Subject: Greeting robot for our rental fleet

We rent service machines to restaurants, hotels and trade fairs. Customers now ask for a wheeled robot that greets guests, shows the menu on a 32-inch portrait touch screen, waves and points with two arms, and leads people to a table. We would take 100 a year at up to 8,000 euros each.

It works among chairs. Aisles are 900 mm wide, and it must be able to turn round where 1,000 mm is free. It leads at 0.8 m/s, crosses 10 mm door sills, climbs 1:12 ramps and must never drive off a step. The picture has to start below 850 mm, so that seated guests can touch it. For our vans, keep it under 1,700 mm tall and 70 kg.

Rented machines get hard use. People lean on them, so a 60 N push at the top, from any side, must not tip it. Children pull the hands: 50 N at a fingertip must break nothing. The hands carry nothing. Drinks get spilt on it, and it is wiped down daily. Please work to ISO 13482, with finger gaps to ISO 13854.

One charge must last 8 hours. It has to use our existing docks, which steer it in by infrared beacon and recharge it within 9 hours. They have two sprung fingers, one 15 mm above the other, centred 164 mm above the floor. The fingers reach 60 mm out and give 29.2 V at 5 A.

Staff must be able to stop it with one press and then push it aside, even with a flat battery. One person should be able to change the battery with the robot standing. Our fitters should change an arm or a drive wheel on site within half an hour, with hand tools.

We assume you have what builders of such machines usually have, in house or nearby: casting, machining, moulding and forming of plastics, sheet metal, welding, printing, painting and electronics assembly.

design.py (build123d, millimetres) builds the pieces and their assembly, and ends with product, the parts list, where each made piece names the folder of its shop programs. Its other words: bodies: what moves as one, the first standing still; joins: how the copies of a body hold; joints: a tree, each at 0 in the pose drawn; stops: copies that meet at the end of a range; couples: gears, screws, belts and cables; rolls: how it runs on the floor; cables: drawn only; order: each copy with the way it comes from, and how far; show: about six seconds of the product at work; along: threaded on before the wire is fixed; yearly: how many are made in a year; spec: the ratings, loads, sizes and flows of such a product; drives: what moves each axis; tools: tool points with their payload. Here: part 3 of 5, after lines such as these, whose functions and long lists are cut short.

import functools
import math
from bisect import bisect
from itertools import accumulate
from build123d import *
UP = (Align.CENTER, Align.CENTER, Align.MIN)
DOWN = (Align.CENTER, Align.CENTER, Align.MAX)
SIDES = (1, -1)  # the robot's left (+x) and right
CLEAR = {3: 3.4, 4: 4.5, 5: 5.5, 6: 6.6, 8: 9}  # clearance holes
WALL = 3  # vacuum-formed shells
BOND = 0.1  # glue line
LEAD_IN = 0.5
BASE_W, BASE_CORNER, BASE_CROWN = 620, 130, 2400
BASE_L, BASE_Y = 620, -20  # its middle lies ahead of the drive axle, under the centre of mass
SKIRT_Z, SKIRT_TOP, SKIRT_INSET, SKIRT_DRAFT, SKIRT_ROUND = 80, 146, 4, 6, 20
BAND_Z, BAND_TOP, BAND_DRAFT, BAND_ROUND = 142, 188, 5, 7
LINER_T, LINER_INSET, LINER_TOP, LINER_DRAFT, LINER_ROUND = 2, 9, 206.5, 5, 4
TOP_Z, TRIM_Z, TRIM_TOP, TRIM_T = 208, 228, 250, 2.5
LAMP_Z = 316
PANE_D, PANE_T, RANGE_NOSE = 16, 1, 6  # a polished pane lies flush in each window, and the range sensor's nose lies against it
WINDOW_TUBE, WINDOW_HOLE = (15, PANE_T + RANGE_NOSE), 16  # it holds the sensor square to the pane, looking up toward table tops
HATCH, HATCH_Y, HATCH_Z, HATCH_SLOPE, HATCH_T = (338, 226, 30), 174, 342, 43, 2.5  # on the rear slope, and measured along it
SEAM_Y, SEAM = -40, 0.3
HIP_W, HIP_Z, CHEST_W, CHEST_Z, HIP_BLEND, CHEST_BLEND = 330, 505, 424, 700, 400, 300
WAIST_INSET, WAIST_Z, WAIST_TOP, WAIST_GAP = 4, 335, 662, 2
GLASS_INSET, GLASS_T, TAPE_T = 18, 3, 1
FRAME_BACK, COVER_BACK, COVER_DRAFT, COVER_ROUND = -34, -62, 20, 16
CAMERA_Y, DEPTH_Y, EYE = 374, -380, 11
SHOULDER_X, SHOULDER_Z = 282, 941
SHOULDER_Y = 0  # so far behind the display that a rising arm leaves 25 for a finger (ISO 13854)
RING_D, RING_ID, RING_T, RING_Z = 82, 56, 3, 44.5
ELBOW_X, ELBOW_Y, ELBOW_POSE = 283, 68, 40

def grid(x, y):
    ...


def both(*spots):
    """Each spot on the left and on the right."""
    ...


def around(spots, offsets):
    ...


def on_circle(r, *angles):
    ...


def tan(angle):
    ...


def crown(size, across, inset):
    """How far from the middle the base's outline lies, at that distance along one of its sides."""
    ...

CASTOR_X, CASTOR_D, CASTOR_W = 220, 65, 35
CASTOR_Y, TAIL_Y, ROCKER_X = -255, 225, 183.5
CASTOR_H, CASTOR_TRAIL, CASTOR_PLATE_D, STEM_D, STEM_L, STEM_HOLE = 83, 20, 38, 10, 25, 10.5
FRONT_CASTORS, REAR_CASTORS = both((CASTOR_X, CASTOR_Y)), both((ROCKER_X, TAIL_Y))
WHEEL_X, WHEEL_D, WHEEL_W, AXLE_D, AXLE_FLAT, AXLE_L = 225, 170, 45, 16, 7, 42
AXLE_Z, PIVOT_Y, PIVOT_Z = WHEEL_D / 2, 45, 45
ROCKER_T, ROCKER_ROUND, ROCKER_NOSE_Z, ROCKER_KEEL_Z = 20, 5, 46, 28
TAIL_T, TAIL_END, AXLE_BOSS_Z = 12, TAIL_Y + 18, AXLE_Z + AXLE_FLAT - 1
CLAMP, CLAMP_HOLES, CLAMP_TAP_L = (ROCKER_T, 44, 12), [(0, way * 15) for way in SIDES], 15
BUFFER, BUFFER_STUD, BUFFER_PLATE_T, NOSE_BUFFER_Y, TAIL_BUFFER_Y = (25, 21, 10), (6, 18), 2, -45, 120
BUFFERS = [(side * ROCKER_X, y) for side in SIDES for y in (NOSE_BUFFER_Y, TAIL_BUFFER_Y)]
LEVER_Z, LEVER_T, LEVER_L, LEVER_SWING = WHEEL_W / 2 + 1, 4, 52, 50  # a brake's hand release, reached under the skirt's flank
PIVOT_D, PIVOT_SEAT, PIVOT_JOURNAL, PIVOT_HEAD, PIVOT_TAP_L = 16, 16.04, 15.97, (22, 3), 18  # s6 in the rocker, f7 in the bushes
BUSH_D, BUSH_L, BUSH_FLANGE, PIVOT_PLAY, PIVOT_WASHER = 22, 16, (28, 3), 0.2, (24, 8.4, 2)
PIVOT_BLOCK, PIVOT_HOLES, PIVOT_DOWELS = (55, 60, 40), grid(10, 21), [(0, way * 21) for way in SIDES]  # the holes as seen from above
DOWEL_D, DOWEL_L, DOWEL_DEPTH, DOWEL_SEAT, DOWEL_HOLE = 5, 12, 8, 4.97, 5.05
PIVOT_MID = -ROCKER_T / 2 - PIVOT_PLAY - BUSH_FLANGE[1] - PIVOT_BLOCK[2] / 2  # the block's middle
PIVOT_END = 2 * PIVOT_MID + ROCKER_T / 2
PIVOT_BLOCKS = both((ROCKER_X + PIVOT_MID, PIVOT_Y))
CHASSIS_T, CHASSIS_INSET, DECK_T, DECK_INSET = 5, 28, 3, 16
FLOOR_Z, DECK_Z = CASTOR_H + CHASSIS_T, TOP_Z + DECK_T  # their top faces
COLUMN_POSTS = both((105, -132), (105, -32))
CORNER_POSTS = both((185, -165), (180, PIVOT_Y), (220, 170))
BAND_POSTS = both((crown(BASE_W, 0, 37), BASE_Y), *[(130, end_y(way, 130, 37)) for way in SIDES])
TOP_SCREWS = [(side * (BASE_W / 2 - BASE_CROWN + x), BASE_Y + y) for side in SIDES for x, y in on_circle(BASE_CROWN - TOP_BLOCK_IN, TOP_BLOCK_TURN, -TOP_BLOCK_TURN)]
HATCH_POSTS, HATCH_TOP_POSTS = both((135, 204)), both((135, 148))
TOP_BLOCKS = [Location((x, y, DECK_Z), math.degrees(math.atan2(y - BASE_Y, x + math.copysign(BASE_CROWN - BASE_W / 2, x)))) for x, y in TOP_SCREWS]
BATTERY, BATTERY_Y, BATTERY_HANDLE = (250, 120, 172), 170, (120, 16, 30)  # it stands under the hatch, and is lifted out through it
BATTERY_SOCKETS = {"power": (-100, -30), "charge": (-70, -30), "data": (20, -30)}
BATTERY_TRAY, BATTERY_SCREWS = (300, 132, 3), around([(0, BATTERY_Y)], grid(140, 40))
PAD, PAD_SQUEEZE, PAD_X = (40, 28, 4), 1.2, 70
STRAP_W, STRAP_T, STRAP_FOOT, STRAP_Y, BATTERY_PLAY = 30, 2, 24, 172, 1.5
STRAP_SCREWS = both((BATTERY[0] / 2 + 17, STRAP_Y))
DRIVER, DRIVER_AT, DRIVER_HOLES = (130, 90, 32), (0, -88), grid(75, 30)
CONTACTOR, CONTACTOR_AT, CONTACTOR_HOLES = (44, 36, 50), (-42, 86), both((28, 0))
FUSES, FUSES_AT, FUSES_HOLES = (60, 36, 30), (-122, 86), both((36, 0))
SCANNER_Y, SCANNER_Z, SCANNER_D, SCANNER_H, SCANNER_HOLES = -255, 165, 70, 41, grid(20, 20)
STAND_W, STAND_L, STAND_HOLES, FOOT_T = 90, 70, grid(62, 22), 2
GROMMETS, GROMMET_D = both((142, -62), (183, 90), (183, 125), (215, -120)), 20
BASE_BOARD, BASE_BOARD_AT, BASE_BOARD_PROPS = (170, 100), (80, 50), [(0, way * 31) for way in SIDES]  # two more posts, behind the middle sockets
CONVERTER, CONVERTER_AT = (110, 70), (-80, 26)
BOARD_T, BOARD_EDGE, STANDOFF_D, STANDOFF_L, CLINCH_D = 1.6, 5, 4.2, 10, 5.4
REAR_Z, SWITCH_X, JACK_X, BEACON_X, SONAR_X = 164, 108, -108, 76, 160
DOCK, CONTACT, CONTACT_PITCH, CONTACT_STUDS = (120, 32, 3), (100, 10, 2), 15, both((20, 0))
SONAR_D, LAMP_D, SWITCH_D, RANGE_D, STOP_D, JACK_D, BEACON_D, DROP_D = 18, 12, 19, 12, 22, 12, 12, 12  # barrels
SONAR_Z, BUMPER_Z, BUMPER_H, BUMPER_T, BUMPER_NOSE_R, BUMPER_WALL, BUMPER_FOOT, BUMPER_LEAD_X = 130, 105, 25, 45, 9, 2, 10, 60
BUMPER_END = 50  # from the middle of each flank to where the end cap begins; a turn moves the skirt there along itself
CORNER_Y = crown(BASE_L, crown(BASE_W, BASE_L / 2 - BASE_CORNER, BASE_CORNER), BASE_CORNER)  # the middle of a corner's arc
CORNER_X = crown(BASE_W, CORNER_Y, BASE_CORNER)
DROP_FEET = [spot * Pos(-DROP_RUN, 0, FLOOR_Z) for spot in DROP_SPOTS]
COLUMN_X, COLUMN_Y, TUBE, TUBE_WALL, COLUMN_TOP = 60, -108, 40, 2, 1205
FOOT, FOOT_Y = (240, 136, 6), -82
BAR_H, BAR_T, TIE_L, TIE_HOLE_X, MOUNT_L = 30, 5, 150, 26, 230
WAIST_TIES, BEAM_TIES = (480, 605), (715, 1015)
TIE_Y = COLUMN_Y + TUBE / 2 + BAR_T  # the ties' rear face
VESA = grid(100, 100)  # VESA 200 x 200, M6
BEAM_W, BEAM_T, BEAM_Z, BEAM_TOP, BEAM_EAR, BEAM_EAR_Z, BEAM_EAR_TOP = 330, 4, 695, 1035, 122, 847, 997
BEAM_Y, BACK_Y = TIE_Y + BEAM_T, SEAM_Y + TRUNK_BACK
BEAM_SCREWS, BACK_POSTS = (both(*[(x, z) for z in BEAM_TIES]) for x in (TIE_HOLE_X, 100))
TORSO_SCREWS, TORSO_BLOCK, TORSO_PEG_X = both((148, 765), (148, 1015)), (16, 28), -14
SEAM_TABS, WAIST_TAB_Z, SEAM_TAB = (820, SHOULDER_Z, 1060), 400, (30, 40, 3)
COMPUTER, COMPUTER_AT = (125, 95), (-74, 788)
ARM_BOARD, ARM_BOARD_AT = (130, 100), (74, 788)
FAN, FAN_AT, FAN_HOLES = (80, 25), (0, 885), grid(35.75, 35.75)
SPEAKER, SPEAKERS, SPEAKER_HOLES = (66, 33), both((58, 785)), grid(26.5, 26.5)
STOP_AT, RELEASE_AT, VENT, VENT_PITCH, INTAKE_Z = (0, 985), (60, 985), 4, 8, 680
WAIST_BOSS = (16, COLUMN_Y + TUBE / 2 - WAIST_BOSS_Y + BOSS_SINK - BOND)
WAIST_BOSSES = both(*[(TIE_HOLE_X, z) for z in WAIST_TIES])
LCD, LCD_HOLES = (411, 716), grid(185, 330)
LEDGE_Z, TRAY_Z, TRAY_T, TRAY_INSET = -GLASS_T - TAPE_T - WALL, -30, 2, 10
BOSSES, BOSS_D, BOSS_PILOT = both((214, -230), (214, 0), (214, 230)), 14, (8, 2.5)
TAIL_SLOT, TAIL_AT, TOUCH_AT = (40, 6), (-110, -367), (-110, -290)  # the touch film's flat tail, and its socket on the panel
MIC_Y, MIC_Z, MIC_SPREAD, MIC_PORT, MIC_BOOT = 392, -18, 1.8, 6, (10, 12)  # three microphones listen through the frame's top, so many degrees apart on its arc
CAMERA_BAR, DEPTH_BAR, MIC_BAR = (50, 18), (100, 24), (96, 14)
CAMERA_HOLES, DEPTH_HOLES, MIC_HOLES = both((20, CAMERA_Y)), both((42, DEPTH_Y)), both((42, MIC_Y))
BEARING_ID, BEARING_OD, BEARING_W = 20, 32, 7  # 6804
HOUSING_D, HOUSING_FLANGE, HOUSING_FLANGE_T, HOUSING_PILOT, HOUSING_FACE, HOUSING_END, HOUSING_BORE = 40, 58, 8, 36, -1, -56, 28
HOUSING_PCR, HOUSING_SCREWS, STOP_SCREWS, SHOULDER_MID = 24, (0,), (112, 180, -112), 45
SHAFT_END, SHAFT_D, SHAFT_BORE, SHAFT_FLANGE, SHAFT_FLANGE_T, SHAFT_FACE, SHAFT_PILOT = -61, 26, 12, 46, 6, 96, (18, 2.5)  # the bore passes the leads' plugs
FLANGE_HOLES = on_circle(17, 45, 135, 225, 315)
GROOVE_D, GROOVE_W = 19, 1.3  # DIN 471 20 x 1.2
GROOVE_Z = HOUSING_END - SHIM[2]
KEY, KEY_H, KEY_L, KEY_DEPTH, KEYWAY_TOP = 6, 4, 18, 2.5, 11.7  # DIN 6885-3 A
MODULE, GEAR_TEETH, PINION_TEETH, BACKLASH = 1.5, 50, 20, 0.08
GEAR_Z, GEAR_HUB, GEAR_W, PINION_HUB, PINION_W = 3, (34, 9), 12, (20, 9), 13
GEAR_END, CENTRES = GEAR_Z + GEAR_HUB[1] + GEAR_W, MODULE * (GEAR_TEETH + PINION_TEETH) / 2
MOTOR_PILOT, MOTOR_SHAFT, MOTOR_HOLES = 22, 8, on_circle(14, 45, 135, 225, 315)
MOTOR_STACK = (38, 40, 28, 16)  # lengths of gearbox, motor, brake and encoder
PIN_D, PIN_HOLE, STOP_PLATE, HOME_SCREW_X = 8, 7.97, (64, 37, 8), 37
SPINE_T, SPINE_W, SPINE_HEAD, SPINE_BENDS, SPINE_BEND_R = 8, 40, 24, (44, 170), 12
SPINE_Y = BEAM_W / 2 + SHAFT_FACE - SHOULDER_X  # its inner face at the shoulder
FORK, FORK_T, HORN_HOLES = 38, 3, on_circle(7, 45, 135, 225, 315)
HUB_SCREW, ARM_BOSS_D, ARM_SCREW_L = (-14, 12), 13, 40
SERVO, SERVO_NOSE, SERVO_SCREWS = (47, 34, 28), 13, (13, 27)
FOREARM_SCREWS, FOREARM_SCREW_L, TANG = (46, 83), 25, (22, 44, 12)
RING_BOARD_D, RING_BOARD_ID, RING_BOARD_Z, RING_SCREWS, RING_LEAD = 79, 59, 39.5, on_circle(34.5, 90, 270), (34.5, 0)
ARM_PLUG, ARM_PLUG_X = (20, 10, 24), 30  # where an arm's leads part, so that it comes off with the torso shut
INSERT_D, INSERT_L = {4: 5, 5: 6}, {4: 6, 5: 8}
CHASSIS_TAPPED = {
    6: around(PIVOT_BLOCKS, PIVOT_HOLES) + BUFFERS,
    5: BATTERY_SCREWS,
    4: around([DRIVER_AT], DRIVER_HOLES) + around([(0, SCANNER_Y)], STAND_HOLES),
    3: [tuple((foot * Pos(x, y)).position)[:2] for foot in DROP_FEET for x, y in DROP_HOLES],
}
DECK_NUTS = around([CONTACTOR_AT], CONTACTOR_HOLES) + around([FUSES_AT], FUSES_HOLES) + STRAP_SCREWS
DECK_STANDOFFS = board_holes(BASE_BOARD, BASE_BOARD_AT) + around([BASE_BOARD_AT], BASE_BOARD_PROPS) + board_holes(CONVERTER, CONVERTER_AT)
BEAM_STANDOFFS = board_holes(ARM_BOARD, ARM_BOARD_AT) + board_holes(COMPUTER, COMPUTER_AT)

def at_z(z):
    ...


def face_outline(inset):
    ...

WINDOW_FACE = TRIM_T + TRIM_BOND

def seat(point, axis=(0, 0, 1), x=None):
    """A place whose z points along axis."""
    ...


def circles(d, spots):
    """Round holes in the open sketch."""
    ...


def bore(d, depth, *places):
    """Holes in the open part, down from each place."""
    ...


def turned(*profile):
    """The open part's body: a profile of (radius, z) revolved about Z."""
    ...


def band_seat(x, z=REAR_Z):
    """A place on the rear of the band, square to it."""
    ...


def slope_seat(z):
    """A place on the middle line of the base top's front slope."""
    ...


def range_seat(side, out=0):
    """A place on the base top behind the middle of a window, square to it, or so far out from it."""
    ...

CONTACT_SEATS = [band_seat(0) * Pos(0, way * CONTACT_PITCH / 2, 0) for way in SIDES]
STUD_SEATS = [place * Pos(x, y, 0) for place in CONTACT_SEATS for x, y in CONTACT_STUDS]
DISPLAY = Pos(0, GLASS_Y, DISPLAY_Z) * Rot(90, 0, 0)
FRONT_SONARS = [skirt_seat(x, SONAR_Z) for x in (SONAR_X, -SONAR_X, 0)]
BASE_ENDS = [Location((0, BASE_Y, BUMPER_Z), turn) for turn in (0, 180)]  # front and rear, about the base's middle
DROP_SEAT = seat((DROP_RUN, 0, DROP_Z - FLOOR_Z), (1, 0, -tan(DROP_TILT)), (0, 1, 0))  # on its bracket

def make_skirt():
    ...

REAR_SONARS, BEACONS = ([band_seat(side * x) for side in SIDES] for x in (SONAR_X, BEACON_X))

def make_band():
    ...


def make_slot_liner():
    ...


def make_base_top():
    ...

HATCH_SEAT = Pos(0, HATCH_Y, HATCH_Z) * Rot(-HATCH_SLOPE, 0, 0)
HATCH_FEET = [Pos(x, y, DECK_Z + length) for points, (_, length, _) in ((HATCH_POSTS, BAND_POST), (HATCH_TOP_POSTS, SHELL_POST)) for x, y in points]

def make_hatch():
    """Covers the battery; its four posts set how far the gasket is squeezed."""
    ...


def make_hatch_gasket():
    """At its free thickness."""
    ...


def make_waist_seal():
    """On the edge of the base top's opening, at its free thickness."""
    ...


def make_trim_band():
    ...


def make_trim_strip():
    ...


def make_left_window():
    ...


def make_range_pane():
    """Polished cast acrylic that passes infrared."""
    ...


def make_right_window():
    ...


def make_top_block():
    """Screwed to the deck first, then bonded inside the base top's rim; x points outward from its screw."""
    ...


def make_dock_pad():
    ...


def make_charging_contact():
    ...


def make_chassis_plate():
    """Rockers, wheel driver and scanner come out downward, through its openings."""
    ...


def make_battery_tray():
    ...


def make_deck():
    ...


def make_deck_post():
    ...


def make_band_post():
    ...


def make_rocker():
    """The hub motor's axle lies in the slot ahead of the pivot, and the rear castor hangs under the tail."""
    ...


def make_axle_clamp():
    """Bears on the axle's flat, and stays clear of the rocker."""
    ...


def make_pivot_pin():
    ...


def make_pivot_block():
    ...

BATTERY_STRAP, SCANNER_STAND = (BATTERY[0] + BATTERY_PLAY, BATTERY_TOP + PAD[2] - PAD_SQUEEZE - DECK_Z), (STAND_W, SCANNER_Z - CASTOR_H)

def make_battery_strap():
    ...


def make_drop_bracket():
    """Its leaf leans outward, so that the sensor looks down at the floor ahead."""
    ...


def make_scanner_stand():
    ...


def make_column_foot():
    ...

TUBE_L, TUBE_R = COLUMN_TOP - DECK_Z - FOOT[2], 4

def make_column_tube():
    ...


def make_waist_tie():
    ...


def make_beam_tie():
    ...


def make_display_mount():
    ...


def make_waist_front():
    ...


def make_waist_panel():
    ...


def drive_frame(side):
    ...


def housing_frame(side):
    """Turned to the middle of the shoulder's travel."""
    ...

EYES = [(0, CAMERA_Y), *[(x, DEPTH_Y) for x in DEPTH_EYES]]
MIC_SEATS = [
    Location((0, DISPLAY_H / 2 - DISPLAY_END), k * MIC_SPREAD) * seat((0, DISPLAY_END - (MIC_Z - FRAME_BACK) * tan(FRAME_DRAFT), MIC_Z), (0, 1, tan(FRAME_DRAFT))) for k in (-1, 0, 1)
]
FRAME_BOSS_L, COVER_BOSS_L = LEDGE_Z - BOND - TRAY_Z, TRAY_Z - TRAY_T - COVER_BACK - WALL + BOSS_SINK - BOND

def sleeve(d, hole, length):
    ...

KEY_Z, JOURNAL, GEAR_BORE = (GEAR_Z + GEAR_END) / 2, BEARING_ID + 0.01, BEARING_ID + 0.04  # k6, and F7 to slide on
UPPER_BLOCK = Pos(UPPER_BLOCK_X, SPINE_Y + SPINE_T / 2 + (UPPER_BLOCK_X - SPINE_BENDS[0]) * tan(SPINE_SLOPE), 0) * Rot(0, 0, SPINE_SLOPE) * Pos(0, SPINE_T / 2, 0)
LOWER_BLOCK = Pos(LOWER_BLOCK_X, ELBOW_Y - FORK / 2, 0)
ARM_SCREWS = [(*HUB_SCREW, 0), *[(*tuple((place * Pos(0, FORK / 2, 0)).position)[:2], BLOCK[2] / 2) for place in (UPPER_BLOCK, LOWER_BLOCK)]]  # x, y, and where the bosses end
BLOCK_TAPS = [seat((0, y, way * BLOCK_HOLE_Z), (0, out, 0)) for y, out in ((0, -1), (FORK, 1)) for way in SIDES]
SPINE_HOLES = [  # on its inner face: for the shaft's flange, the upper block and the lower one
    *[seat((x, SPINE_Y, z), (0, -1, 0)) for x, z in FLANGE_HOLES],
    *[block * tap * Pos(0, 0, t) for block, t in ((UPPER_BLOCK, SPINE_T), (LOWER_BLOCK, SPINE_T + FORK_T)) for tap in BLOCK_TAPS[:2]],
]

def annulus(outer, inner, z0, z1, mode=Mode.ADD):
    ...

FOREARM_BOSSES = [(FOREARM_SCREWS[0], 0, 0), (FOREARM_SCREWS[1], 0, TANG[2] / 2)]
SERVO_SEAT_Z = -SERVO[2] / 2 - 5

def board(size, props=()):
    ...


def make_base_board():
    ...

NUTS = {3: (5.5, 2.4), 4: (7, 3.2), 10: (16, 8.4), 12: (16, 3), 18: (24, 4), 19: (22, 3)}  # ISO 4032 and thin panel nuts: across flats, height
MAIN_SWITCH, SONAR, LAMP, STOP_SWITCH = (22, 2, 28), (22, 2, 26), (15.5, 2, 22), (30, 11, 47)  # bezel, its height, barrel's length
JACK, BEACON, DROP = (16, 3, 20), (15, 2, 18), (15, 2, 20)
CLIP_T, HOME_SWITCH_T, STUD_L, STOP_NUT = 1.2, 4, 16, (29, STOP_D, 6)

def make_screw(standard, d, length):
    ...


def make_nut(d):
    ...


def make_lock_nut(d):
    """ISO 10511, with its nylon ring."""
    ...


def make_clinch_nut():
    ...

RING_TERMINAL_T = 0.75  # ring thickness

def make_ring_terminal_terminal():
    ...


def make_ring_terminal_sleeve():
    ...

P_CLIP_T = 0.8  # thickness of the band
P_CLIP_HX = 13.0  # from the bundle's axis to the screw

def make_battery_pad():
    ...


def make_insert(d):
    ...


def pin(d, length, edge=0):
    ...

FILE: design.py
def make_circlip():
    with BuildPart() as ring:
        with BuildSketch():
            with Locations((0, 0.5)):
                Circle(GROOVE_D / 2 + 2.1)
            with Locations(*both((3.8, -10.6))):
                Rectangle(4, 4.6)
            Circle(GROOVE_D / 2, mode=Mode.SUBTRACT)
            Rectangle(3.6, GROOVE_D, align=(Align.CENTER, Align.MAX), mode=Mode.SUBTRACT)
            circles(2, both((3.8, -10.9)))
        extrude(amount=CLIP_T)
    return ring.part


def make_tube_plug():
    with BuildPart() as plug:
        with BuildSketch():
            RectangleRounded(TUBE, TUBE, TUBE_R)
        extrude(amount=5)
        with BuildSketch():
            RectangleRounded(TUBE - 2 * TUBE_WALL + 0.08, TUBE - 2 * TUBE_WALL + 0.08, TUBE_R - TUBE_WALL)
            Rectangle(TUBE - 4 * TUBE_WALL, TUBE - 4 * TUBE_WALL, mode=Mode.SUBTRACT)
        extrude(amount=-13)
    return plug.part


def make_cable_bush():
    with BuildPart() as bush:
        turned((SHAFT_BORE / 2 - 1, 1), (SHAFT_BORE / 2 - 1, -8), (SHAFT_BORE / 2 + 0.2, -8), (SHAFT_BORE / 2 + 0.2, 0), (7.5, 0), (7.5, 1))
        Box(SHAFT_BORE, 0.6, 20, align=(Align.MIN, Align.CENTER, Align.CENTER), mode=Mode.SUBTRACT)  # slit, to go round the leads
    return bush.part


def make_key():
    with BuildPart() as key:
        with BuildSketch():
            SlotOverall(KEY_L, KEY)
        extrude(amount=KEY_H)
    return key.part


def make_grommet():
    r, wall, barb = GROMMET_D / 2, 1.3, 0.5
    with BuildPart() as grommet:
        turned((r - wall, 1.5), (r - wall, -DECK_T - 4), (r - barb, -DECK_T - 4), (r + barb, -DECK_T), (r, -DECK_T), (r, 0), (r + 2, 0), (r + 2, 1.5))
        for turn in (0, 45, 90, 135):  # slits between its fingers
            Box(2 * GROMMET_D, 1.2, DECK_T + 4, rotation=(0, 0, turn), align=DOWN, mode=Mode.SUBTRACT)
    return grommet.part


def make_bush():
    (flange, t), c = BUSH_FLANGE, 0.4
    with BuildPart() as bush:
        turned((PIVOT_D / 2, t - BUSH_L), (BUSH_D / 2, t - BUSH_L), (BUSH_D / 2, 0), (flange / 2, 0), (flange / 2, t), (PIVOT_D / 2, t))
        rims = bush.edges().filter_by(GeomType.CIRCLE).group_by(Axis.Z)
        chamfer(rims[0] + rims[-1], c)
    return bush.part


def make_buffer_stud():
    with BuildPart() as stud:
        Cylinder(BUFFER_STUD[0] / 2, BUFFER_STUD[1], align=UP)
        chamfer(stud.edges().group_by(Axis.Z)[-1], LEAD_IN)
        Cylinder(BUFFER[0] / 2 - 1, BUFFER_PLATE_T, align=DOWN)
    return stud.part


def make_buffer():
    with BuildPart() as rubber:
        Cone(BUFFER[1] / 2, BUFFER[0] / 2, BUFFER[2], align=DOWN)
        fillet(rubber.edges().group_by(Axis.Z)[0], 1.5)
        bore(BUFFER[0] - 2, BUFFER_PLATE_T, (0, 0, 0))
    return rubber.part


def make_castor_plate():
    """The swivel's fixed top, with its stem."""
    with BuildPart() as plate:
        Cylinder(STEM_D / 2, STEM_L, align=UP)
        chamfer(plate.edges().group_by(Axis.Z)[-1], LEAD_IN)
        Cylinder(CASTOR_PLATE_D / 2, 9, align=DOWN)
        Cylinder(6, 15, align=DOWN)
    return plate.part


CASTOR_AXLE = (0, CASTOR_TRAIL, CASTOR_D / 2 - CASTOR_H)


def make_castor_fork():
    _, y, z = CASTOR_AXLE
    with BuildPart() as fork:
        with BuildSketch(Plane.YZ):
            Polygon((-19, -9.1), (-19, -16), (y - 9, z - 5), (y + 10, z), (y + 2, -9.1), align=None)
            with Locations((y, z)):
                Circle(11)
        extrude(amount=CASTOR_W / 2 + 3.5, both=True)
        with Locations((0, 0, -15)):
            Box(CASTOR_W + 2, 2 * CASTOR_D, CASTOR_D, align=DOWN, mode=Mode.SUBTRACT)
        with Locations(seat(CASTOR_AXLE, (1, 0, 0))):
            Cylinder(4, CASTOR_W + 4)
        bore(12.1, 16, (0, 0, 0))
    return fork.part


def make_castor_wheel():
    with BuildPart() as wheel:
        Cylinder(CASTOR_D / 2, CASTOR_W)
        fillet(wheel.edges().filter_by(GeomType.CIRCLE), 6)
        Cylinder(7, CASTOR_W + 1.6)
        Cylinder(4.05, CASTOR_W + 2, mode=Mode.SUBTRACT)
    return wheel.part


AXLE_SHOULDER = ROCKER_X + ROCKER_T / 2 - WHEEL_X


def make_hub_stator():
    """About the wheel's middle, z outward; the axle's flat faces x, which is up, and its outer end carries the brake's lever."""
    end, r, neck = AXLE_SHOULDER - AXLE_L, AXLE_D / 2 - 0.02, (LEVER_Z - 0.05, LEVER_Z + LEVER_T + 0.05)
    with BuildPart() as stator:
        turned(
            (0, end), (r - 1, end), (r, end + 1), (r, AXLE_SHOULDER), (11, AXLE_SHOULDER), (11, -15), (52, -15), (52, 15),
            (11, 15), (11, neck[0]), (6, neck[0]), (6, neck[1]), (9, neck[1]), (9, neck[1] + 1.5), (0, neck[1] + 1.5),
        )
        with Locations((AXLE_FLAT, 0, AXLE_SHOULDER)):
            Box(4, AXLE_D, AXLE_L, align=(Align.MIN, Align.CENTER, Align.MAX), mode=Mode.SUBTRACT)
    return stator.part


def make_brake_lever():
    """It hangs down while the brake works; swung to the rear, it latches with the brake off."""
    with BuildPart() as lever:
        with BuildSketch(at_z(LEVER_Z)):
            Circle(12)
            RectangleRounded(LEVER_L, 14, 5, align=(Align.MAX, Align.CENTER))
            circles(12.1, [(0, 0)])
        extrude(amount=LEVER_T)
        with Locations((7 - LEVER_L, 0, LEVER_Z)):  # grip
            Cylinder(6, 24, align=UP)
        fillet(lever.edges().sort_by(Axis.Z)[-1], 3)
    return lever.part


def make_hub_rotor():
    with BuildPart() as rotor:
        Cylinder(WHEEL_D / 2, WHEEL_W)
        fillet(rotor.edges().filter_by(GeomType.CIRCLE), 10)
        for way in SIDES:  # side covers, sunk in the tyre
            bore(124, 2, seat((0, 0, way * WHEEL_W / 2), (0, 0, way)))
        Cylinder(52.5, 30.2, mode=Mode.SUBTRACT)
        bore(22.1, WHEEL_W, (0, 0, WHEEL_W / 2))
        for z in (-8, 0, 8):  # grooves that drain the tread
            annulus(WHEEL_D + 2, WHEEL_D - 4, z - 1.5, z + 1.5, Mode.SUBTRACT)
    return rotor.part


def boxed(size, holes=(), d=0, plugs=()):
    """A unit in a case on z = 0, with a foot plate for its screws and sockets on it: (x, y, z, length, width, height)."""
    with BuildPart() as unit:
        Box(*size, align=UP)
        fillet(unit.edges().filter_by_position(Axis.Z, 1, size[2] + 1), 3)
        if holes:
            with BuildSketch():
                RectangleRounded(2 * max(x for x, _ in holes) + 2.5 * d, size[1], 3)
                circles(CLEAR[d], holes)
            extrude(amount=FOOT_T)
        for x, y, z, *box in plugs:
            with Locations((x, y, z)):
                Box(*box)
    return unit.part


FUSE_PITCH, DRIVER_PLUGS, CONTACTOR_POLES = 14, [*grid(45, 30), (0, 30)], grid(13, 10)
FUSE_WAYS = {name: (k - 1.5) * FUSE_PITCH for k, name in enumerate(("drive", "charge", "arms", "control"))}


def make_battery():
    length, width, height = BATTERY_HANDLE
    with BuildPart() as battery:
        add(boxed(BATTERY, plugs=[(x, y, BATTERY[2], 16, 10, 12) for x, y in BATTERY_SOCKETS.values()]))
        with Locations((0, BATTERY[1] / 4, BATTERY[2])):  # handle
            Box(length, width, height, align=UP)
            Box(length - 12, width, height - 6, align=UP, mode=Mode.SUBTRACT)
    return battery.part


def make_wheel_driver():
    return boxed(DRIVER, DRIVER_HOLES, 4, [(x, y, DRIVER[2], 22, 12, 14) for x, y in DRIVER_PLUGS])


def make_contactor():
    return boxed(CONTACTOR, CONTACTOR_HOLES, 4, [(x, y, CONTACTOR[2], 10, 10, 10) for x, y in CONTACTOR_POLES])


def make_fuse_block():
    return boxed(FUSES, FUSES_HOLES, 4, [(x, 0, FUSES[2], 6, 18, 16) for x in FUSE_WAYS.values()])


def make_bumper():
    """A hollow safety edge with round end caps, round one end of the skirt to the middle of its flanks, and square to it; about the base's middle."""
    inset = SKIRT_INSET + (SKIRT_TOP - BUMPER_Z) * tan(SKIRT_DRAFT)
    start = math.degrees(math.asin(CORNER_X / (BASE_CROWN - BASE_CORNER)))
    nose, end = (0, inset - BASE_L / 2), (crown(BASE_W, BUMPER_END, inset), -BUMPER_END)
    bend, turn = around([(CORNER_X, -CORNER_Y)], on_circle(BASE_CORNER - inset, start - 90, -start))

    def section(wall, foot):
        with BuildSketch(Plane((*nose, 0), x_dir=(0, -1, -tan(SKIRT_DRAFT)), z_dir=(1, 0, 0))) as profile:
            with BuildLine():
                tip = CenterArc((BUMPER_T - BUMPER_NOSE_R, 0), BUMPER_NOSE_R - wall, -85, 170)
                Polyline(tip @ 1, (foot, BUMPER_H / 2 - wall), (foot, wall - BUMPER_H / 2), tip @ 0)
            make_face()
        return profile.sketch

    with BuildPart() as edge:
        with BuildLine() as path:
            front = TangentArc(nose, bend, tangent=(1, 0))
            corner = TangentArc(bend, turn, tangent=front % 1)
            TangentArc(turn, end, tangent=corner % 1)
        sweep(section(0, BOND), path.wire())
        cut_end = edge.faces().filter_by(GeomType.PLANE).sort_by(Axis.X)[-1]
        low, high = cut_end.vertices().sort_by(Axis.X)[:2].sort_by(Axis.Z)
        revolve(cut_end, Axis(low, Vector(high) - Vector(low)), 90)
        sweep(section(BUMPER_WALL, BUMPER_FOOT), path.wire(), mode=Mode.SUBTRACT)
        mirror(about=Plane.YZ)
    return edge.part


def make_arm_plug():
    with BuildPart() as plug:
        Box(*ARM_PLUG, align=(Align.CENTER, Align.MIN, Align.CENTER))
        fillet(plug.edges().filter_by(Axis.Y), 1.5)
    return plug.part


def make_scanner():
    with BuildPart() as scanner:
        turned((0, 0), (SCANNER_D / 2, 0), (SCANNER_D / 2, 22), (SCANNER_D / 2 - 3, 24), (SCANNER_D / 2 - 4, SCANNER_H - 2), (SCANNER_D / 2 - 6, SCANNER_H), (0, SCANNER_H))
        with Locations((0, SCANNER_D / 2, 7)):
            Box(12, 8, 8)
        bore(3, 8, *[seat((x, y, 0), (0, 0, -1)) for x, y in SCANNER_HOLES])
    return scanner.part

def module(size, sink, sockets):
    """A bought board with a finned heat sink and a row of sockets along each long edge."""
    with BuildPart() as unit:
        add(board(size))
        with Locations((0, 0, BOARD_T)):
            Box(*sink, align=UP)
        with Locations((0, 0, BOARD_T + 4)):
            with GridLocations(6, 1, int(sink[0] / 6) - 1, 1):
                Box(3.5, sink[1], sink[2], align=UP, mode=Mode.SUBTRACT)
        with Locations(*[(x, way * (size[1] / 2 - 6), BOARD_T) for x in sockets for way in SIDES]):
            Box(14, 9, 9, align=UP)
    return unit.part


COMPUTER_SOCKETS, CONVERTER_SOCKETS = (-45, -27, -9, 9, 27, 45), (-25, 25)


def make_computer():
    return module(COMPUTER, (60, 50, 18), COMPUTER_SOCKETS)


def make_converter():
    return module(CONVERTER, (84, 36, 26), CONVERTER_SOCKETS)


def panel_unit(d, bezel, height, length):
    """A threaded barrel under a bezel, which lies on z = 0."""
    with BuildPart() as unit:
        turned((0, -length), (d / 2, -length), (d / 2, 0), (bezel / 2, 0), (bezel / 2, height / 2), (bezel / 2 - height / 2, height), (0, height))
    return unit.part


def make_range_sensor():
    """Emitter and receiver lie in two shallow wells of its nose; the rubber between them shuts out light from one to the other."""
    with BuildPart() as sensor:
        Cylinder(RANGE_D / 2, RANGE_NOSE, align=UP)
        Cylinder(9, 9, align=DOWN)
        bore(3, 0.3, *[(x, y, RANGE_NOSE) for x, y in both((2, 0))])
    return sensor.part


def make_stop_head():
    with BuildPart() as head:
        turned((0, 11), (10, 11), (10, 21), (20, 25), (20, 34), (14, 39), (0, 39))
    return head.part


def make_fan_frame():
    with BuildPart() as frame:
        with BuildSketch():
            RectangleRounded(FAN[0], FAN[0], 4)
            circles(4.3, FAN_HOLES)
        extrude(amount=-FAN[1])
        bore(76.4, FAN[1], (0, 0, 0))
        Cylinder(17.5, 3, align=DOWN)
        for turn in (45, -45):
            Box(78, 4, 3, rotation=(0, 0, turn), align=DOWN)
    return frame.part


def make_fan_rotor():
    with BuildPart() as rotor:
        with Locations((0, 0, -3)):
            Cylinder(17.5, FAN[1] - 4, align=DOWN)
        with Locations((0, 0, -14)):
            with PolarLocations(26, 7):
                Box(20, 18, 1.2, rotation=(50, 0, 0))
    return rotor.part


def make_speaker():
    with BuildPart() as speaker:
        with BuildSketch():
            RectangleRounded(SPEAKER[0], SPEAKER[0], 6)
            circles(3.6, SPEAKER_HOLES)
        extrude(amount=-3)
        turned((0, -SPEAKER[1]), (22.5, -SPEAKER[1]), (22.5, -19), (30, -3), (0, -3))
        with Locations(Rot(180, 0, 0)):
            Cone(28, 9, 12, align=UP, mode=Mode.SUBTRACT)
    return speaker.part


def make_cover_glass():
    with BuildPart() as glass:
        with BuildSketch():
            add(face_outline(GLASS_INSET))
            circles(EYE, EYES)
        extrude(amount=-GLASS_T)
    return glass.part


def make_lcd():
    """Its back lies on z = 0."""
    with BuildPart() as lcd:
        Box(*LCD, FRAME_BOSS_L, align=UP)
        with Locations((0, -40, 0)):  # sockets
            Box(50, 14, 7, align=DOWN)
        with Locations(TOUCH_AT):
            Box(TAIL_SLOT[0], 8, 8, align=DOWN)
        bore(6, 12, *[seat((x, y, 0), (0, 0, -1)) for x, y in VESA])
        bore(4, 8, *[seat((x, y, 0), (0, 0, -1)) for x, y in LCD_HOLES])
    return lcd.part


def sensor_bar(size, eyes, holes):
    """A camera or microphone unit between tray and frame, its back on z = 0."""
    with BuildPart() as unit:
        Box(*size, FRAME_BOSS_L, align=UP)
        for x in eyes:
            with Locations((x, 0, 0)):
                Cylinder(EYE / 2 - 0.5, -TRAY_Z - 0.2, align=UP)
        Box(12, 8, 6, align=DOWN)
        bore(3, 8, *[seat((x, 0, 0), (0, 0, -1)) for x, _ in holes])
    return unit.part


def make_microphone_array():
    """Each capsule stands in a rubber boot, with a watertight mesh, right under its port in the frame."""
    with BuildPart() as array:
        add(sensor_bar(MIC_BAR, [], MIC_HOLES))
        with Locations(*[Pos(0, -MIC_Y, -TRAY_Z) * port * Pos(0, 0, -WALL - BOND) for port in MIC_SEATS]):
            Cylinder(MIC_BOOT[0] / 2, MIC_BOOT[1], align=DOWN)
    return array.part


MOTOR_SOCKETS = {name: 8 - end for name, end in zip(("motor", "brake", "encoder"), list(accumulate(MOTOR_STACK))[1:])}


def make_gear_motor():
    """NEMA 17 stepper with a brake, an encoder and a planetary gearbox, whose face lies on z = 0."""
    gearbox, stepper, brake, encoder = MOTOR_STACK
    with BuildPart() as motor:
        Cylinder(18, sum(MOTOR_STACK), align=DOWN)
        Cylinder(MOTOR_PILOT / 2, 2, align=UP)
        for start, length in ((gearbox, stepper), (gearbox + stepper + brake, encoder)):
            with BuildSketch(at_z(-start)) as flange:
                Rectangle(42, 42)
                chamfer(flange.vertices(), 4.5)
            extrude(amount=-length)
        with Locations(*[(-21, 0, z) for z in MOTOR_SOCKETS.values()]):
            Box(10, 16, 8)
        bore(MOTOR_SHAFT + 0.1, 12, (0, 0, 2))
        bore(3, 8, *[(x, y, 0) for x, y in MOTOR_HOLES])
    return motor.part


MOTOR_FLAT = 3


def make_motor_shaft():
    with BuildPart() as shaft:
        with Locations((0, 0, -9.9)):
            Cylinder(MOTOR_SHAFT / 2 - 0.01, 35.9, align=UP)
        chamfer(shaft.edges().sort_by(Axis.Z)[-1], LEAD_IN)
        with Locations((-MOTOR_FLAT, 0, 6)):
            Box(2, MOTOR_SHAFT, 22, align=(Align.MAX, Align.CENTER, Align.MIN), mode=Mode.SUBTRACT)
    return shaft.part


def make_home_switch():
    with BuildPart() as switch:
        with BuildSketch():
            with Locations((-6.5, 0)):
                RectangleRounded(22, 9, 1.5)
            circles(CLEAR[3], [(0, 0)])
        extrude(amount=HOME_SWITCH_T)
    return switch.part


def make_servo_case():
    with BuildPart() as case:
        with Locations((SERVO[0] / 2 - SERVO_NOSE, 0, 0)):
            Box(*SERVO)
        fillet(case.edges().filter_by(Axis.Y), 3)
        with Locations((12, 0, SERVO[2] / 2)):  # socket
            Box(8, 10, 5, align=UP)
        with Locations(Rot(90, 0, 0)):
            Cylinder(10.05, FORK, mode=Mode.SUBTRACT)
        bore(3, 6, *[seat((x, 0, -SERVO[2] / 2), (0, 0, -1)) for x in SERVO_SCREWS])
    return case.part


def make_servo_output():
    """Horn and idler, z along the axis."""
    with BuildPart() as output:
        Cylinder(10, FORK)
        for way in SIDES:
            with Locations((0, 0, way * (SERVO[1] / 2 + 0.1))):
                Cylinder(11, (FORK - SERVO[1]) / 2 - 0.1, align=UP if way > 0 else DOWN)
            bore(3, 7, *[seat((x, y, way * FORK / 2), (0, 0, way)) for x, y in HORN_HOLES])
    return output.part


# ---- Where every copy stands; a limb's left copies come before its right ones

DOWNWARD, FORWARD, BACKWARD = (0, 0, -1), (0, -1, 0), (0, 1, 0)
HUNG_Z, BOARD_Z, BOARD_Y = CASTOR_H - FOOT_T, TOP_Z + STANDOFF_L, TIE_Y + STANDOFF_L
HOME = Location()
ARM = {side: seat((side * SHOULDER_X, SHOULDER_Y, SHOULDER_Z), FORWARD, DOWNWARD) for side in SIDES}
ELBOW = {side: ARM[side] * Pos(ELBOW_X, side * ELBOW_Y, 0) for side in SIDES}
LOWER_ARM = {side: ELBOW[side] * Rot(0, -ELBOW_POSE, 0) for side in SIDES}
DRIVE = {side: drive_frame(side) for side in SIDES}
MOTOR = {side: DRIVE[side] * Pos(-CENTRES, 0, -BEAM_T) for side in SIDES}
PINION = {side: MOTOR[side] * Rot(0, 0, 180 / PINION_TEETH) for side in SIDES}
HOUSING = {side: housing_frame(side) for side in SIDES}
PINION_Z, STOP_PIN_Z = 6, 5  # over the gearbox's face, and over the beam's


def spots(points, z, axis=(0, 0, 1), within=HOME):
    return [within * seat((x, y, z), axis, (1, 0, 0)) for x, y in points]


def upright(points, y, axis=BACKWARD):
    """Places on an upright plane, from their x and height."""
    return [seat((x, y, z), axis, (-1, 0, 0)) for x, z in points]


def in_each(frames, *places):
    return [frame * place for frame in (frames.values() if isinstance(frames, dict) else frames) for place in places or [HOME]]


def in_arms(*places):
    """Places in the left arm, then their mirror images in the right one."""
    planes = [Plane(place) for place in places]
    return [ARM[side] * seat(*[(v.X, side * v.Y, v.Z) for v in (p.origin, p.z_dir, p.x_dir)]) for side in SIDES for p in planes]


def behind(places, depth):
    """The places of nuts or studs, turned round and so far under these."""
    return in_each(places, Pos(0, 0, -depth) * Rot(180, 0, 0))


CASTOR_SEATS = spots(FRONT_CASTORS + REAR_CASTORS, CASTOR_H)
PIVOTS = [seat((side * ROCKER_X, PIVOT_Y, PIVOT_Z), (side, 0, 0), (0, 0, 1)) for side in SIDES]
WHEEL_SEATS = [seat((side * WHEEL_X, 0, AXLE_Z), (side, 0, 0), (0, 0, 1)) for side in SIDES]
DROP_SEATS = in_each(DROP_FEET, DROP_SEAT)
WAIST_POSTS = [(0, z) for z in WAIST_TIES]
BEARING_SEATS = in_each(DRIVE, Pos(0, 0, HOUSING_FACE - BEARING_W), Pos(0, 0, HOUSING_END))
TAB_SPOTS = [(CHEST_W / 2, z) for z in SEAM_TABS] + [(HIP_W / 2 - WAIST_INSET, WAIST_TAB_Z)]
P_CLIPS = [seat((x, TIE_Y, z), BACKWARD, (-x, 0, 0)) * Pos(-P_CLIP_HX, 0, 0) for x, z in WAIST_BOSSES]
STUD_NUTS = behind(STUD_SEATS, WALL + CONTACT_STUDS[0][0] ** 2 / (2 * BASE_CROWN))
TERMINALS = in_each(STUD_NUTS[::2], Pos(0, 0, NUTS[3][1]))

PLACES = {
    "Chassis plate": [Pos(0, 0, CASTOR_H)],
    "Castor plate": CASTOR_SEATS,
    "Castor fork": CASTOR_SEATS,
    "Castor wheel": in_each(CASTOR_SEATS, seat(CASTOR_AXLE, (1, 0, 0))),
    "Castor nut": spots(FRONT_CASTORS, FLOOR_Z) + spots(REAR_CASTORS, CASTOR_H + TAIL_T),
    "Rocker": [Plane.YZ.offset(side * ROCKER_X - ROCKER_T / 2).location for side in SIDES],
    "Pivot pin": PIVOTS,
    "Pivot block": in_each(PIVOTS, Pos(0, 0, PIVOT_MID)),
    "Pivot dowel": spots(around(PIVOT_BLOCKS, PIVOT_DOWELS), CASTOR_H - DOWEL_DEPTH),
    "Bush": in_each(PIVOTS, *[seat((0, 0, PIVOT_MID + way * PIVOT_BLOCK[2] / 2), (0, 0, way)) for way in SIDES]),
    "Pin washer": behind(PIVOTS, -PIVOT_END),
    "Buffer": spots(BUFFERS, CASTOR_H),
    "Buffer stud": spots(BUFFERS, CASTOR_H),
    "Hub stator": WHEEL_SEATS,
    "Hub rotor": WHEEL_SEATS,
    "Brake lever": WHEEL_SEATS,
    "Axle clamp": spots(both((ROCKER_X, 0)), AXLE_Z + AXLE_FLAT + CLAMP[2]),
    "Bumper": BASE_ENDS,
    "Battery": [Pos(0, BATTERY_Y, CASTOR_H)],
    "Battery tray": [Pos(0, BATTERY_Y, CASTOR_H - BATTERY_TRAY[2])],
    "Battery pad": spots(both((PAD_X, STRAP_Y)), DECK_Z + BATTERY_STRAP[1]),
    "Battery strap": [Pos(0, STRAP_Y, DECK_Z)],
    "Wheel driver": spots([DRIVER_AT], HUNG_Z),
    "Contactor": spots([CONTACTOR_AT], DECK_Z),
    "Fuse block": spots([FUSES_AT], DECK_Z),
    "Drop bracket": DROP_FEET,
    "Drop sensor": DROP_SEATS,
    "Drop nut": behind(DROP_SEATS, STRAP_T),
    "Scanner stand": [Pos(0, SCANNER_Y, HUNG_Z)],
    "Scanner": [Pos(0, SCANNER_Y, SCANNER_Z)],
    "Deck post": spots(COLUMN_POSTS + CORNER_POSTS, FLOOR_Z),
    "Band post": spots(BAND_POSTS, FLOOR_Z) + spots(HATCH_POSTS, DECK_Z),
    "Dock pad": [band_seat(0)],
    "Charging contact": in_each(CONTACT_SEATS, Pos(0, 0, DOCK[2])),
    "Contact stud": behind(STUD_SEATS, -DOCK[2] - CONTACT[2]),
    "Contact nut": STUD_NUTS,
    "Ring terminal": TERMINALS,
    "Terminal sleeve": TERMINALS,
    "Terminal nut": in_each(TERMINALS, Pos(0, 0, RING_TERMINAL_T)),
    "Main switch": [band_seat(SWITCH_X)],
    "Switch nut": behind([band_seat(SWITCH_X)], WALL),
    "Charge socket": [band_seat(JACK_X)],
    "Socket nut": behind([band_seat(JACK_X)], WALL),
    "Dock receiver": BEACONS,
    "Receiver nut": behind(BEACONS, WALL),
    "Rear sonar": REAR_SONARS,
    "Front sonar": FRONT_SONARS,
    "Sonar nut": behind(REAR_SONARS + FRONT_SONARS, WALL),
    "Status lamp": [slope_seat(LAMP_Z)],
    "Lamp nut": behind([slope_seat(LAMP_Z)], WALL),
    "Range sensor": [range_seat(side, WINDOW_FACE - WINDOW_TUBE[1]) for side in SIDES],
    "Range pane": [range_seat(side, WINDOW_FACE - PANE_T) for side in SIDES],
    "Deck": [Pos(0, 0, TOP_Z)],
    "Grommet": spots(GROMMETS, DECK_Z),
    "Deck nut": spots(DECK_NUTS, TOP_Z, DOWNWARD),
    "Deck standoff": spots(DECK_STANDOFFS, TOP_Z),
    "Base board": spots([BASE_BOARD_AT], BOARD_Z),
    "Converter": spots([CONVERTER_AT], BOARD_Z),
    "Top block": TOP_BLOCKS,
    "Top insert": spots(TOP_SCREWS, DECK_Z, DOWNWARD),
    "Column foot": [Pos(0, FOOT_Y, DECK_Z)],
    "Column tube": spots(both((COLUMN_X, COLUMN_Y)), DECK_Z + FOOT[2]),
    "Tube plug": spots(both((COLUMN_X, COLUMN_Y)), COLUMN_TOP),
    "Waist tie": upright(WAIST_POSTS, TIE_Y - BAR_T),
    "Beam tie": upright([(0, z) for z in BEAM_TIES], TIE_Y - BAR_T),
    "Display mount": spots([(0, way * VESA[0][1]) for way in SIDES], TRAY_Z - TRAY_T - BAR_T, within=DISPLAY),
    "Waist boss": upright(WAIST_BOSSES, TIE_Y - BAR_T - WAIST_BOSS[1]),
    "Waist insert": upright(WAIST_BOSSES, TIE_Y - BAR_T),
    "P-clip band": P_CLIPS,
    "P-clip liner": P_CLIPS,
    "Shell post": upright(WAIST_POSTS, TIE_Y) + upright(BACK_POSTS, BEAM_Y) + spots(HATCH_TOP_POSTS, DECK_Z),
    "Seam tab": [Pos(side * (x - WALL - BOND), SEAM_Y, z) * Rot(0, 0, 90 - side * 90) for x, z in TAB_SPOTS for side in SIDES],
    "Beam standoff": upright(BEAM_STANDOFFS, TIE_Y),
    "Arm board": upright([ARM_BOARD_AT], BOARD_Y),
    "Computer": upright([COMPUTER_AT], BOARD_Y),
    "Torso block": [seat((x, TIE_Y, z), BACKWARD, (x, 0, 0)) for x, z in TORSO_SCREWS],
    "Torso insert": upright(TORSO_SCREWS, TIE_Y),
    "Fan frame": upright([FAN_AT], BACK_Y - WALL),
    "Fan rotor": upright([FAN_AT], BACK_Y - WALL),
    "Fan nut": upright(around([FAN_AT], FAN_HOLES), BACK_Y - WALL - FAN[1], FORWARD),
    "Speaker": upright(SPEAKERS, BACK_Y - WALL),
    "Speaker nut": upright(around(SPEAKERS, SPEAKER_HOLES), BACK_Y - WALL - 3, FORWARD),
    "Stop switch": upright([STOP_AT], BACK_Y),
    "Stop head": upright([STOP_AT], BACK_Y),
    "Stop nut": upright([STOP_AT], BACK_Y - WALL, FORWARD),
    "Release button": upright([RELEASE_AT], BACK_Y),
    "Release nut": upright([RELEASE_AT], BACK_Y - WALL, FORWARD),
    "Display frame": [DISPLAY],
    "Glass tape": [DISPLAY * Pos(0, 0, -GLASS_T - TAPE_T)],
    "Cover glass": [DISPLAY],
    "Frame boss": spots(BOSSES, LEDGE_Z - BOND, DOWNWARD, DISPLAY),
    "Frame insert": spots(BOSSES, TRAY_Z, DOWNWARD, DISPLAY),
    "LCD": [DISPLAY * Pos(0, 0, TRAY_Z)],
    "Camera": [DISPLAY * Pos(0, CAMERA_Y, TRAY_Z)],
    "Depth camera": [DISPLAY * Pos(0, DEPTH_Y, TRAY_Z)],
    "Microphone array": [DISPLAY * Pos(0, MIC_Y, TRAY_Z)],
    "Display tray": [DISPLAY * Pos(0, 0, TRAY_Z - TRAY_T)],
    "Cover boss": spots(BOSSES, TRAY_Z - TRAY_T, DOWNWARD, DISPLAY),
    "Display back": [DISPLAY],
    "Bearing housing": in_each(HOUSING),
    "Bearing outer ring": BEARING_SEATS,
    "Bearing inner ring": BEARING_SEATS,
    "Stop plate": in_each(HOUSING),
    "Home switch": in_each(DRIVE, Pos(HOME_SCREW_X, 0, 0)),
    "Home nut": in_each(DRIVE, seat((HOME_SCREW_X, 0, -BEAM_T), DOWNWARD)),
    "Shoulder motor": in_each(MOTOR),
    "Motor shaft": in_each(PINION),
    "Pinion": in_each(PINION, Pos(0, 0, PINION_Z)),
    "Pinion set screw": in_each(PINION, seat((-MOTOR_FLAT - 6, 0, PINION_Z + PINION_HUB[1] / 2), (-1, 0, 0))),
    "Shoulder shaft": in_each(DRIVE),
    "Key": in_each(DRIVE, seat((BEARING_ID / 2 - KEY_DEPTH, 0, KEY_Z), (1, 0, 0), (0, 0, 1))),
    "Shoulder gear": in_each(DRIVE, Pos(0, 0, GEAR_Z)),
    "Stop pin": in_each(DRIVE, Pos(HOUSING_PCR, 0, STOP_PIN_Z)),
    "Gear spacer": in_each(DRIVE, Pos(0, 0, HOUSING_FACE)),
    "Shim": in_each(DRIVE, Pos(0, 0, GROOVE_Z)),
    "Circlip": in_each(DRIVE, Pos(0, 0, GROOVE_Z - CLIP_T)),
    "Cable bush": in_each(DRIVE, Pos(0, 0, SHAFT_FACE + SHAFT_PILOT[1]), seat((0, 0, SHAFT_END), DOWNWARD)),
    "Spine": [ARM[1], ARM[-1] * Rot(180, 0, 0)],
    "Arm plug": in_each(in_arms(Pos(ARM_PLUG_X, SPINE_Y + SPINE_T + BOND + ARM_PLUG[1] / 2, 0)), Pos(0, -ARM_PLUG[1] / 2, 0)),
    "Spine block": in_each(in_arms(*in_each([UPPER_BLOCK, LOWER_BLOCK], Pos(0, FORK / 2, 0))), Pos(0, -FORK / 2, 0)),
    "Fork plate": [ARM[side] * seat((0, side * (ELBOW_Y + way * (FORK + FORK_T) / 2) + FORK_T / 2, 0), FORWARD, (1, 0, 0)) for side in SIDES for way in SIDES],
    "Servo output": in_each(ELBOW, seat((0, 0, 0), BACKWARD, (1, 0, 0))),
    "Servo case": in_each(LOWER_ARM),
    "Forearm front": in_each(LOWER_ARM),
    "Forearm back": in_each(LOWER_ARM),
    "Forearm insert": in_each(LOWER_ARM, *[seat(boss, DOWNWARD) for boss in FOREARM_BOSSES]),
    "Arm insert": in_arms(*[seat(boss, DOWNWARD) for boss in ARM_SCREWS]),
    "Ring board": in_each(ARM, Pos(0, 0, RING_BOARD_Z)),
    "Ring screw": in_each(ARM, *spots(RING_SCREWS, RING_BOARD_Z + BOARD_T)),
    "Light ring": in_each(ARM, Pos(0, 0, RING_Z)),
}

BUTTON, CAP = "ISO7380", "ISO4762"
SCREWS = {  # standard, thread, length, places; those that go into tapped metal get medium thread locker
    "Pivot screw": (CAP, 6, 60, spots(around(PIVOT_BLOCKS, PIVOT_HOLES), CASTOR_H - PIVOT_BLOCK[0], DOWNWARD)),
    "Pin screw": (BUTTON, 8, 16, behind(PIVOTS, PIVOT_WASHER[2] - PIVOT_END)),
    "Clamp screw": (CAP, 6, 25, in_each(PLACES["Axle clamp"], *spots(CLAMP_HOLES, 0))),
    "Tray screw": (BUTTON, 5, 8, spots(BATTERY_SCREWS, CASTOR_H - BATTERY_TRAY[2], DOWNWARD)),
    "Strap screw": (BUTTON, 4, 8, spots(STRAP_SCREWS, DECK_Z + STRAP_T)),
    "Unit screw": (BUTTON, 4, 8, spots(CHASSIS_TAPPED[4], HUNG_Z, DOWNWARD)),
    "Deck unit screw": (BUTTON, 4, 8, spots(DECK_NUTS[:-len(STRAP_SCREWS)], DECK_Z + FOOT_T)),
    "Sensor screw": (BUTTON, 3, 6, spots(CHASSIS_TAPPED[3], FLOOR_Z + STRAP_T)),
    "Scanner screw": (BUTTON, 3, 8, spots(around([(0, SCANNER_Y)], SCANNER_HOLES), SCANNER_Z - STRAP_T, DOWNWARD)),
    "Post screw": (BUTTON, 8, 20, spots(COLUMN_POSTS + CORNER_POSTS, CASTOR_H, DOWNWARD)),
    "Skirt screw": (BUTTON, 5, 16, spots(BAND_POSTS, SKIRT_Z, DOWNWARD)),
    "Band screw": (BUTTON, 5, 16, spots(BAND_POSTS, BAND_TOP + LINER_T)),
    "Deck screw": (BUTTON, 8, 20, spots(CORNER_POSTS, DECK_Z)),
    "Column screw": (CAP, 8, 25, spots(COLUMN_POSTS, DECK_Z + FOOT[2])),
    "Deck board screw": (BUTTON, 3, 6, spots(DECK_STANDOFFS, BOARD_Z + BOARD_T)),
    "Top screw": (BUTTON, 5, 10, spots(TOP_SCREWS, TOP_Z, DOWNWARD)),
    "Hatch post screw": (BUTTON, 5, 12, spots(HATCH_POSTS + HATCH_TOP_POSTS, TOP_Z, DOWNWARD)),
    "Hatch screw": (BUTTON, 5, 12, in_each(HATCH_FEET, Pos(0, 0, HATCH_T))),
    "Waist screw": (BUTTON, 5, 16, upright(WAIST_BOSSES, TIE_Y + 2 * P_CLIP_T + 0.2)),
    "Shell post screw": (BUTTON, 5, 12, upright(WAIST_POSTS, TIE_Y - BAR_T, FORWARD) + upright(BACK_POSTS, TIE_Y, FORWARD)),
    "Back screw": (BUTTON, 5, 12, upright(WAIST_POSTS, BACK_Y - WAIST_INSET) + upright(BACK_POSTS, BACK_Y)),
    "Beam screw": (CAP, 5, 10, upright(BEAM_SCREWS, BEAM_Y)),
    "Beam board screw": (BUTTON, 3, 6, upright(BEAM_STANDOFFS, BOARD_Y + BOARD_T)),
    "Torso screw": (BUTTON, 5, 12, upright(TORSO_SCREWS, BEAM_Y)),
    "Fan screw": (BUTTON, 4, 35, upright(around([FAN_AT], FAN_HOLES), BACK_Y)),
    "Speaker screw": (BUTTON, 3, 12, upright(around(SPEAKERS, SPEAKER_HOLES), BACK_Y)),
    "LCD screw": (BUTTON, 4, 8, spots(LCD_HOLES, TRAY_Z - TRAY_T, DOWNWARD, DISPLAY)),
    "Camera screw": (BUTTON, 3, 8, spots(CAMERA_HOLES + DEPTH_HOLES + MIC_HOLES, TRAY_Z - TRAY_T, DOWNWARD, DISPLAY)),
    "Cover screw": (BUTTON, 4, 40, spots(BOSSES, COVER_BACK, DOWNWARD, DISPLAY)),
    "Display screw": (CAP, 6, 16, spots(VESA, TRAY_Z - TRAY_T - BAR_T, DOWNWARD, DISPLAY)),
    "Housing screw": (BUTTON, 4, 12, in_each(HOUSING, *spots(on_circle(HOUSING_PCR, *HOUSING_SCREWS), 0))),
    "Stop screw": (BUTTON, 4, 20, in_each(HOUSING, *spots(on_circle(HOUSING_PCR, *STOP_SCREWS), STOP_PLATE[2]))),
    "Motor screw": (BUTTON, 3, 10, in_each(MOTOR, *spots(MOTOR_HOLES, BEAM_T))),
    "Home screw": (CAP, 3, 14, in_each(DRIVE, Pos(HOME_SCREW_X, 0, HOME_SWITCH_T))),
    "Flange screw": (BUTTON, 4, 14, in_each(DRIVE, *spots(FLANGE_HOLES, SHAFT_FACE + SPINE_T))),
    "Block screw": (BUTTON, 4, 16, in_arms(*SPINE_HOLES[4:6])),
    "Spine screw": (BUTTON, 4, 20, in_arms(*SPINE_HOLES[6:])),
    "Fork screw": (BUTTON, 4, 12, in_arms(*[LOWER_BLOCK * tap * Pos(0, 0, FORK_T) for tap in BLOCK_TAPS[2:]])),
    "Horn screw": (BUTTON, 3, 8, in_each(ELBOW, *[seat((x, way * (FORK / 2 + FORK_T), z), (0, way, 0)) for way in SIDES for x, z in HORN_HOLES])),
    "Servo screw": (CAP, 3, 10, in_each(LOWER_ARM, *spots([(x, 0) for x in SERVO_SCREWS], SERVO_SEAT_Z, DOWNWARD))),
    "Forearm screw": (CAP, 4, FOREARM_SCREW_L, in_each(LOWER_ARM, *[seat((x, y, z + INSERT_L[4] - FOREARM_SCREW_L), DOWNWARD) for x, y, z in FOREARM_BOSSES])),
    "Arm screw": (CAP, 4, ARM_SCREW_L, in_arms(*[seat((x, y, z + INSERT_L[4] - ARM_SCREW_L), DOWNWARD) for x, y, z in ARM_SCREWS])),
}
PLACES |= {name: places for name, (*_, places) in SCREWS.items()}


def put(name, piece=None):
    """All copies of a piece, or of one of the screws."""
    piece = make_screw(*SCREWS[name][:3]) if piece is None else piece
    return [place * piece for place in PLACES[name]]


if __name__ == "__main__":
    assembly = Compound(children=[
        *put("Chassis plate", make_chassis_plate()),  # Chassis plate
        *put("Castor plate", make_castor_plate()),  # Castor plate
        *put("Castor fork", make_castor_fork()),  # Castor fork
        *put("Castor wheel", make_castor_wheel()),  # Castor wheel
        *put("Castor nut", make_lock_nut(STEM_D)),  # Castor nut
        *put("Rocker", make_rocker()),  # Rocker
        *put("Pivot pin", make_pivot_pin()),  # Pivot pin
        *put("Pivot block", make_pivot_block()),  # Pivot block
        *put("Pivot dowel", pin(DOWEL_D, DOWEL_L, LEAD_IN)),  # Pivot dowel
        *put("Bush", make_bush()),  # Bush
        *put("Pin washer", sleeve(*PIVOT_WASHER)),  # Pin washer
        *put("Buffer", make_buffer()),  # Buffer
        *put("Buffer stud", make_buffer_stud()),  # Buffer stud
        *put("Hub stator", make_hub_stator()),  # Hub stator
        *put("Hub rotor", make_hub_rotor()),  # Hub rotor
        *put("Brake lever", make_brake_lever()),  # Brake lever
        *put("Axle clamp", make_axle_clamp()),  # Axle clamp
        *put("Battery", make_battery()),  # Battery
        *put("Battery tray", make_battery_tray()),  # Battery tray
        *put("Battery pad", make_battery_pad()),  # Battery pad
        *put("Battery strap", make_battery_strap()),  # Battery strap
        *put("Wheel driver", make_wheel_driver()),  # Wheel driver
        *put("Contactor", make_contactor()),  # Contactor

        *put("Fuse block", make_fuse_block()),  # Fuse block
        *put("Drop bracket", make_drop_bracket()),  # Drop bracket
        *put("Drop sensor", panel_unit(DROP_D, *DROP)),  # Drop sensor
        *put("Drop nut", make_nut(DROP_D)),  # Drop nut
        *put("Scanner stand", make_scanner_stand()),  # Scanner stand
        *put("Scanner", make_scanner()),  # Scanner
        *put("Deck post", make_deck_post()),  # Deck post
        *put("Band post", make_band_post()),  # Band post
        HOME * make_skirt(),  # Skirt-1
        *put("Bumper", make_bumper()),  # Bumper
        HOME * make_band(),  # Band-1
        HOME * make_slot_liner(),  # Slot liner-1
        *put("Dock pad", make_dock_pad()),  # Dock pad
        *put("Charging contact", make_charging_contact()),  # Charging contact
        *put("Contact stud", pin(3, STUD_L)),  # Contact stud
        *put("Contact nut", make_nut(3)),  # Contact nut
        *put("Ring terminal", make_ring_terminal_terminal()),  # Ring terminal
        *put("Terminal sleeve", make_ring_terminal_sleeve()),  # Terminal sleeve
        *put("Terminal nut", make_lock_nut(3)),  # Terminal nut
        *put("Main switch", panel_unit(SWITCH_D, *MAIN_SWITCH)),  # Main switch
        *put("Switch nut", make_nut(SWITCH_D)),  # Switch nut
        *put("Charge socket", panel_unit(JACK_D, *JACK)),  # Charge socket
        *put("Socket nut", make_nut(JACK_D)),  # Socket nut
        *put("Dock receiver", panel_unit(BEACON_D, *BEACON)),  # Dock receiver
        *put("Receiver nut", make_nut(BEACON_D)),  # Receiver nut
        *put("Rear sonar", panel_unit(SONAR_D, *SONAR)),  # Rear sonar
        *put("Front sonar", panel_unit(SONAR_D, *SONAR)),  # Front sonar
        *put("Sonar nut", make_nut(SONAR_D)),  # Sonar nut
        *put("Status lamp", panel_unit(LAMP_D, *LAMP)),  # Status lamp
        *put("Lamp nut", make_nut(LAMP_D)),  # Lamp nut
        *put("Range sensor", make_range_sensor()),  # Range sensor
        *put("Range pane", make_range_pane()),  # Range pane
        *put("Deck", make_deck()),  # Deck
        *put("Grommet", make_grommet()),  # Grommet
        *put("Deck nut", make_clinch_nut()),  # Deck nut
        *put("Deck standoff", sleeve(STANDOFF_D, 3, STANDOFF_L)),  # Deck standoff
        *put("Base board", make_base_board()),  # Base board
        *put("Converter", make_converter()),  # Converter
        HOME * make_base_top(),  # Base top-1
        HATCH_SEAT * make_hatch(),  # Hatch-1
        HOME * make_hatch_gasket(),  # Hatch gasket-1
        HOME * make_waist_seal(),  # Waist seal-1
        HOME * make_trim_band(),  # Trim band-1
        HOME * make_trim_strip(),  # Trim strip-1
        HOME * make_left_window(),  # Left window-1
        HOME * make_right_window(),  # Right window-1
        *put("Top block", make_top_block()),  # Top block
        *put("Top insert", make_insert(5)),  # Top insert
        *put("Column foot", make_column_foot()),  # Column foot
        *put("Column tube", make_column_tube()),  # Column tube
        *put("Tube plug", make_tube_plug()),  # Tube plug
        *put("Waist tie", make_waist_tie()),  # Waist tie
        *put("Beam tie", make_beam_tie()),  # Beam tie
        *put("Display mount", make_display_mount()),  # Display mount
        HOME * make_waist_front(),  # Waist front-1
        HOME * make_waist_panel(),  # Waist panel-1
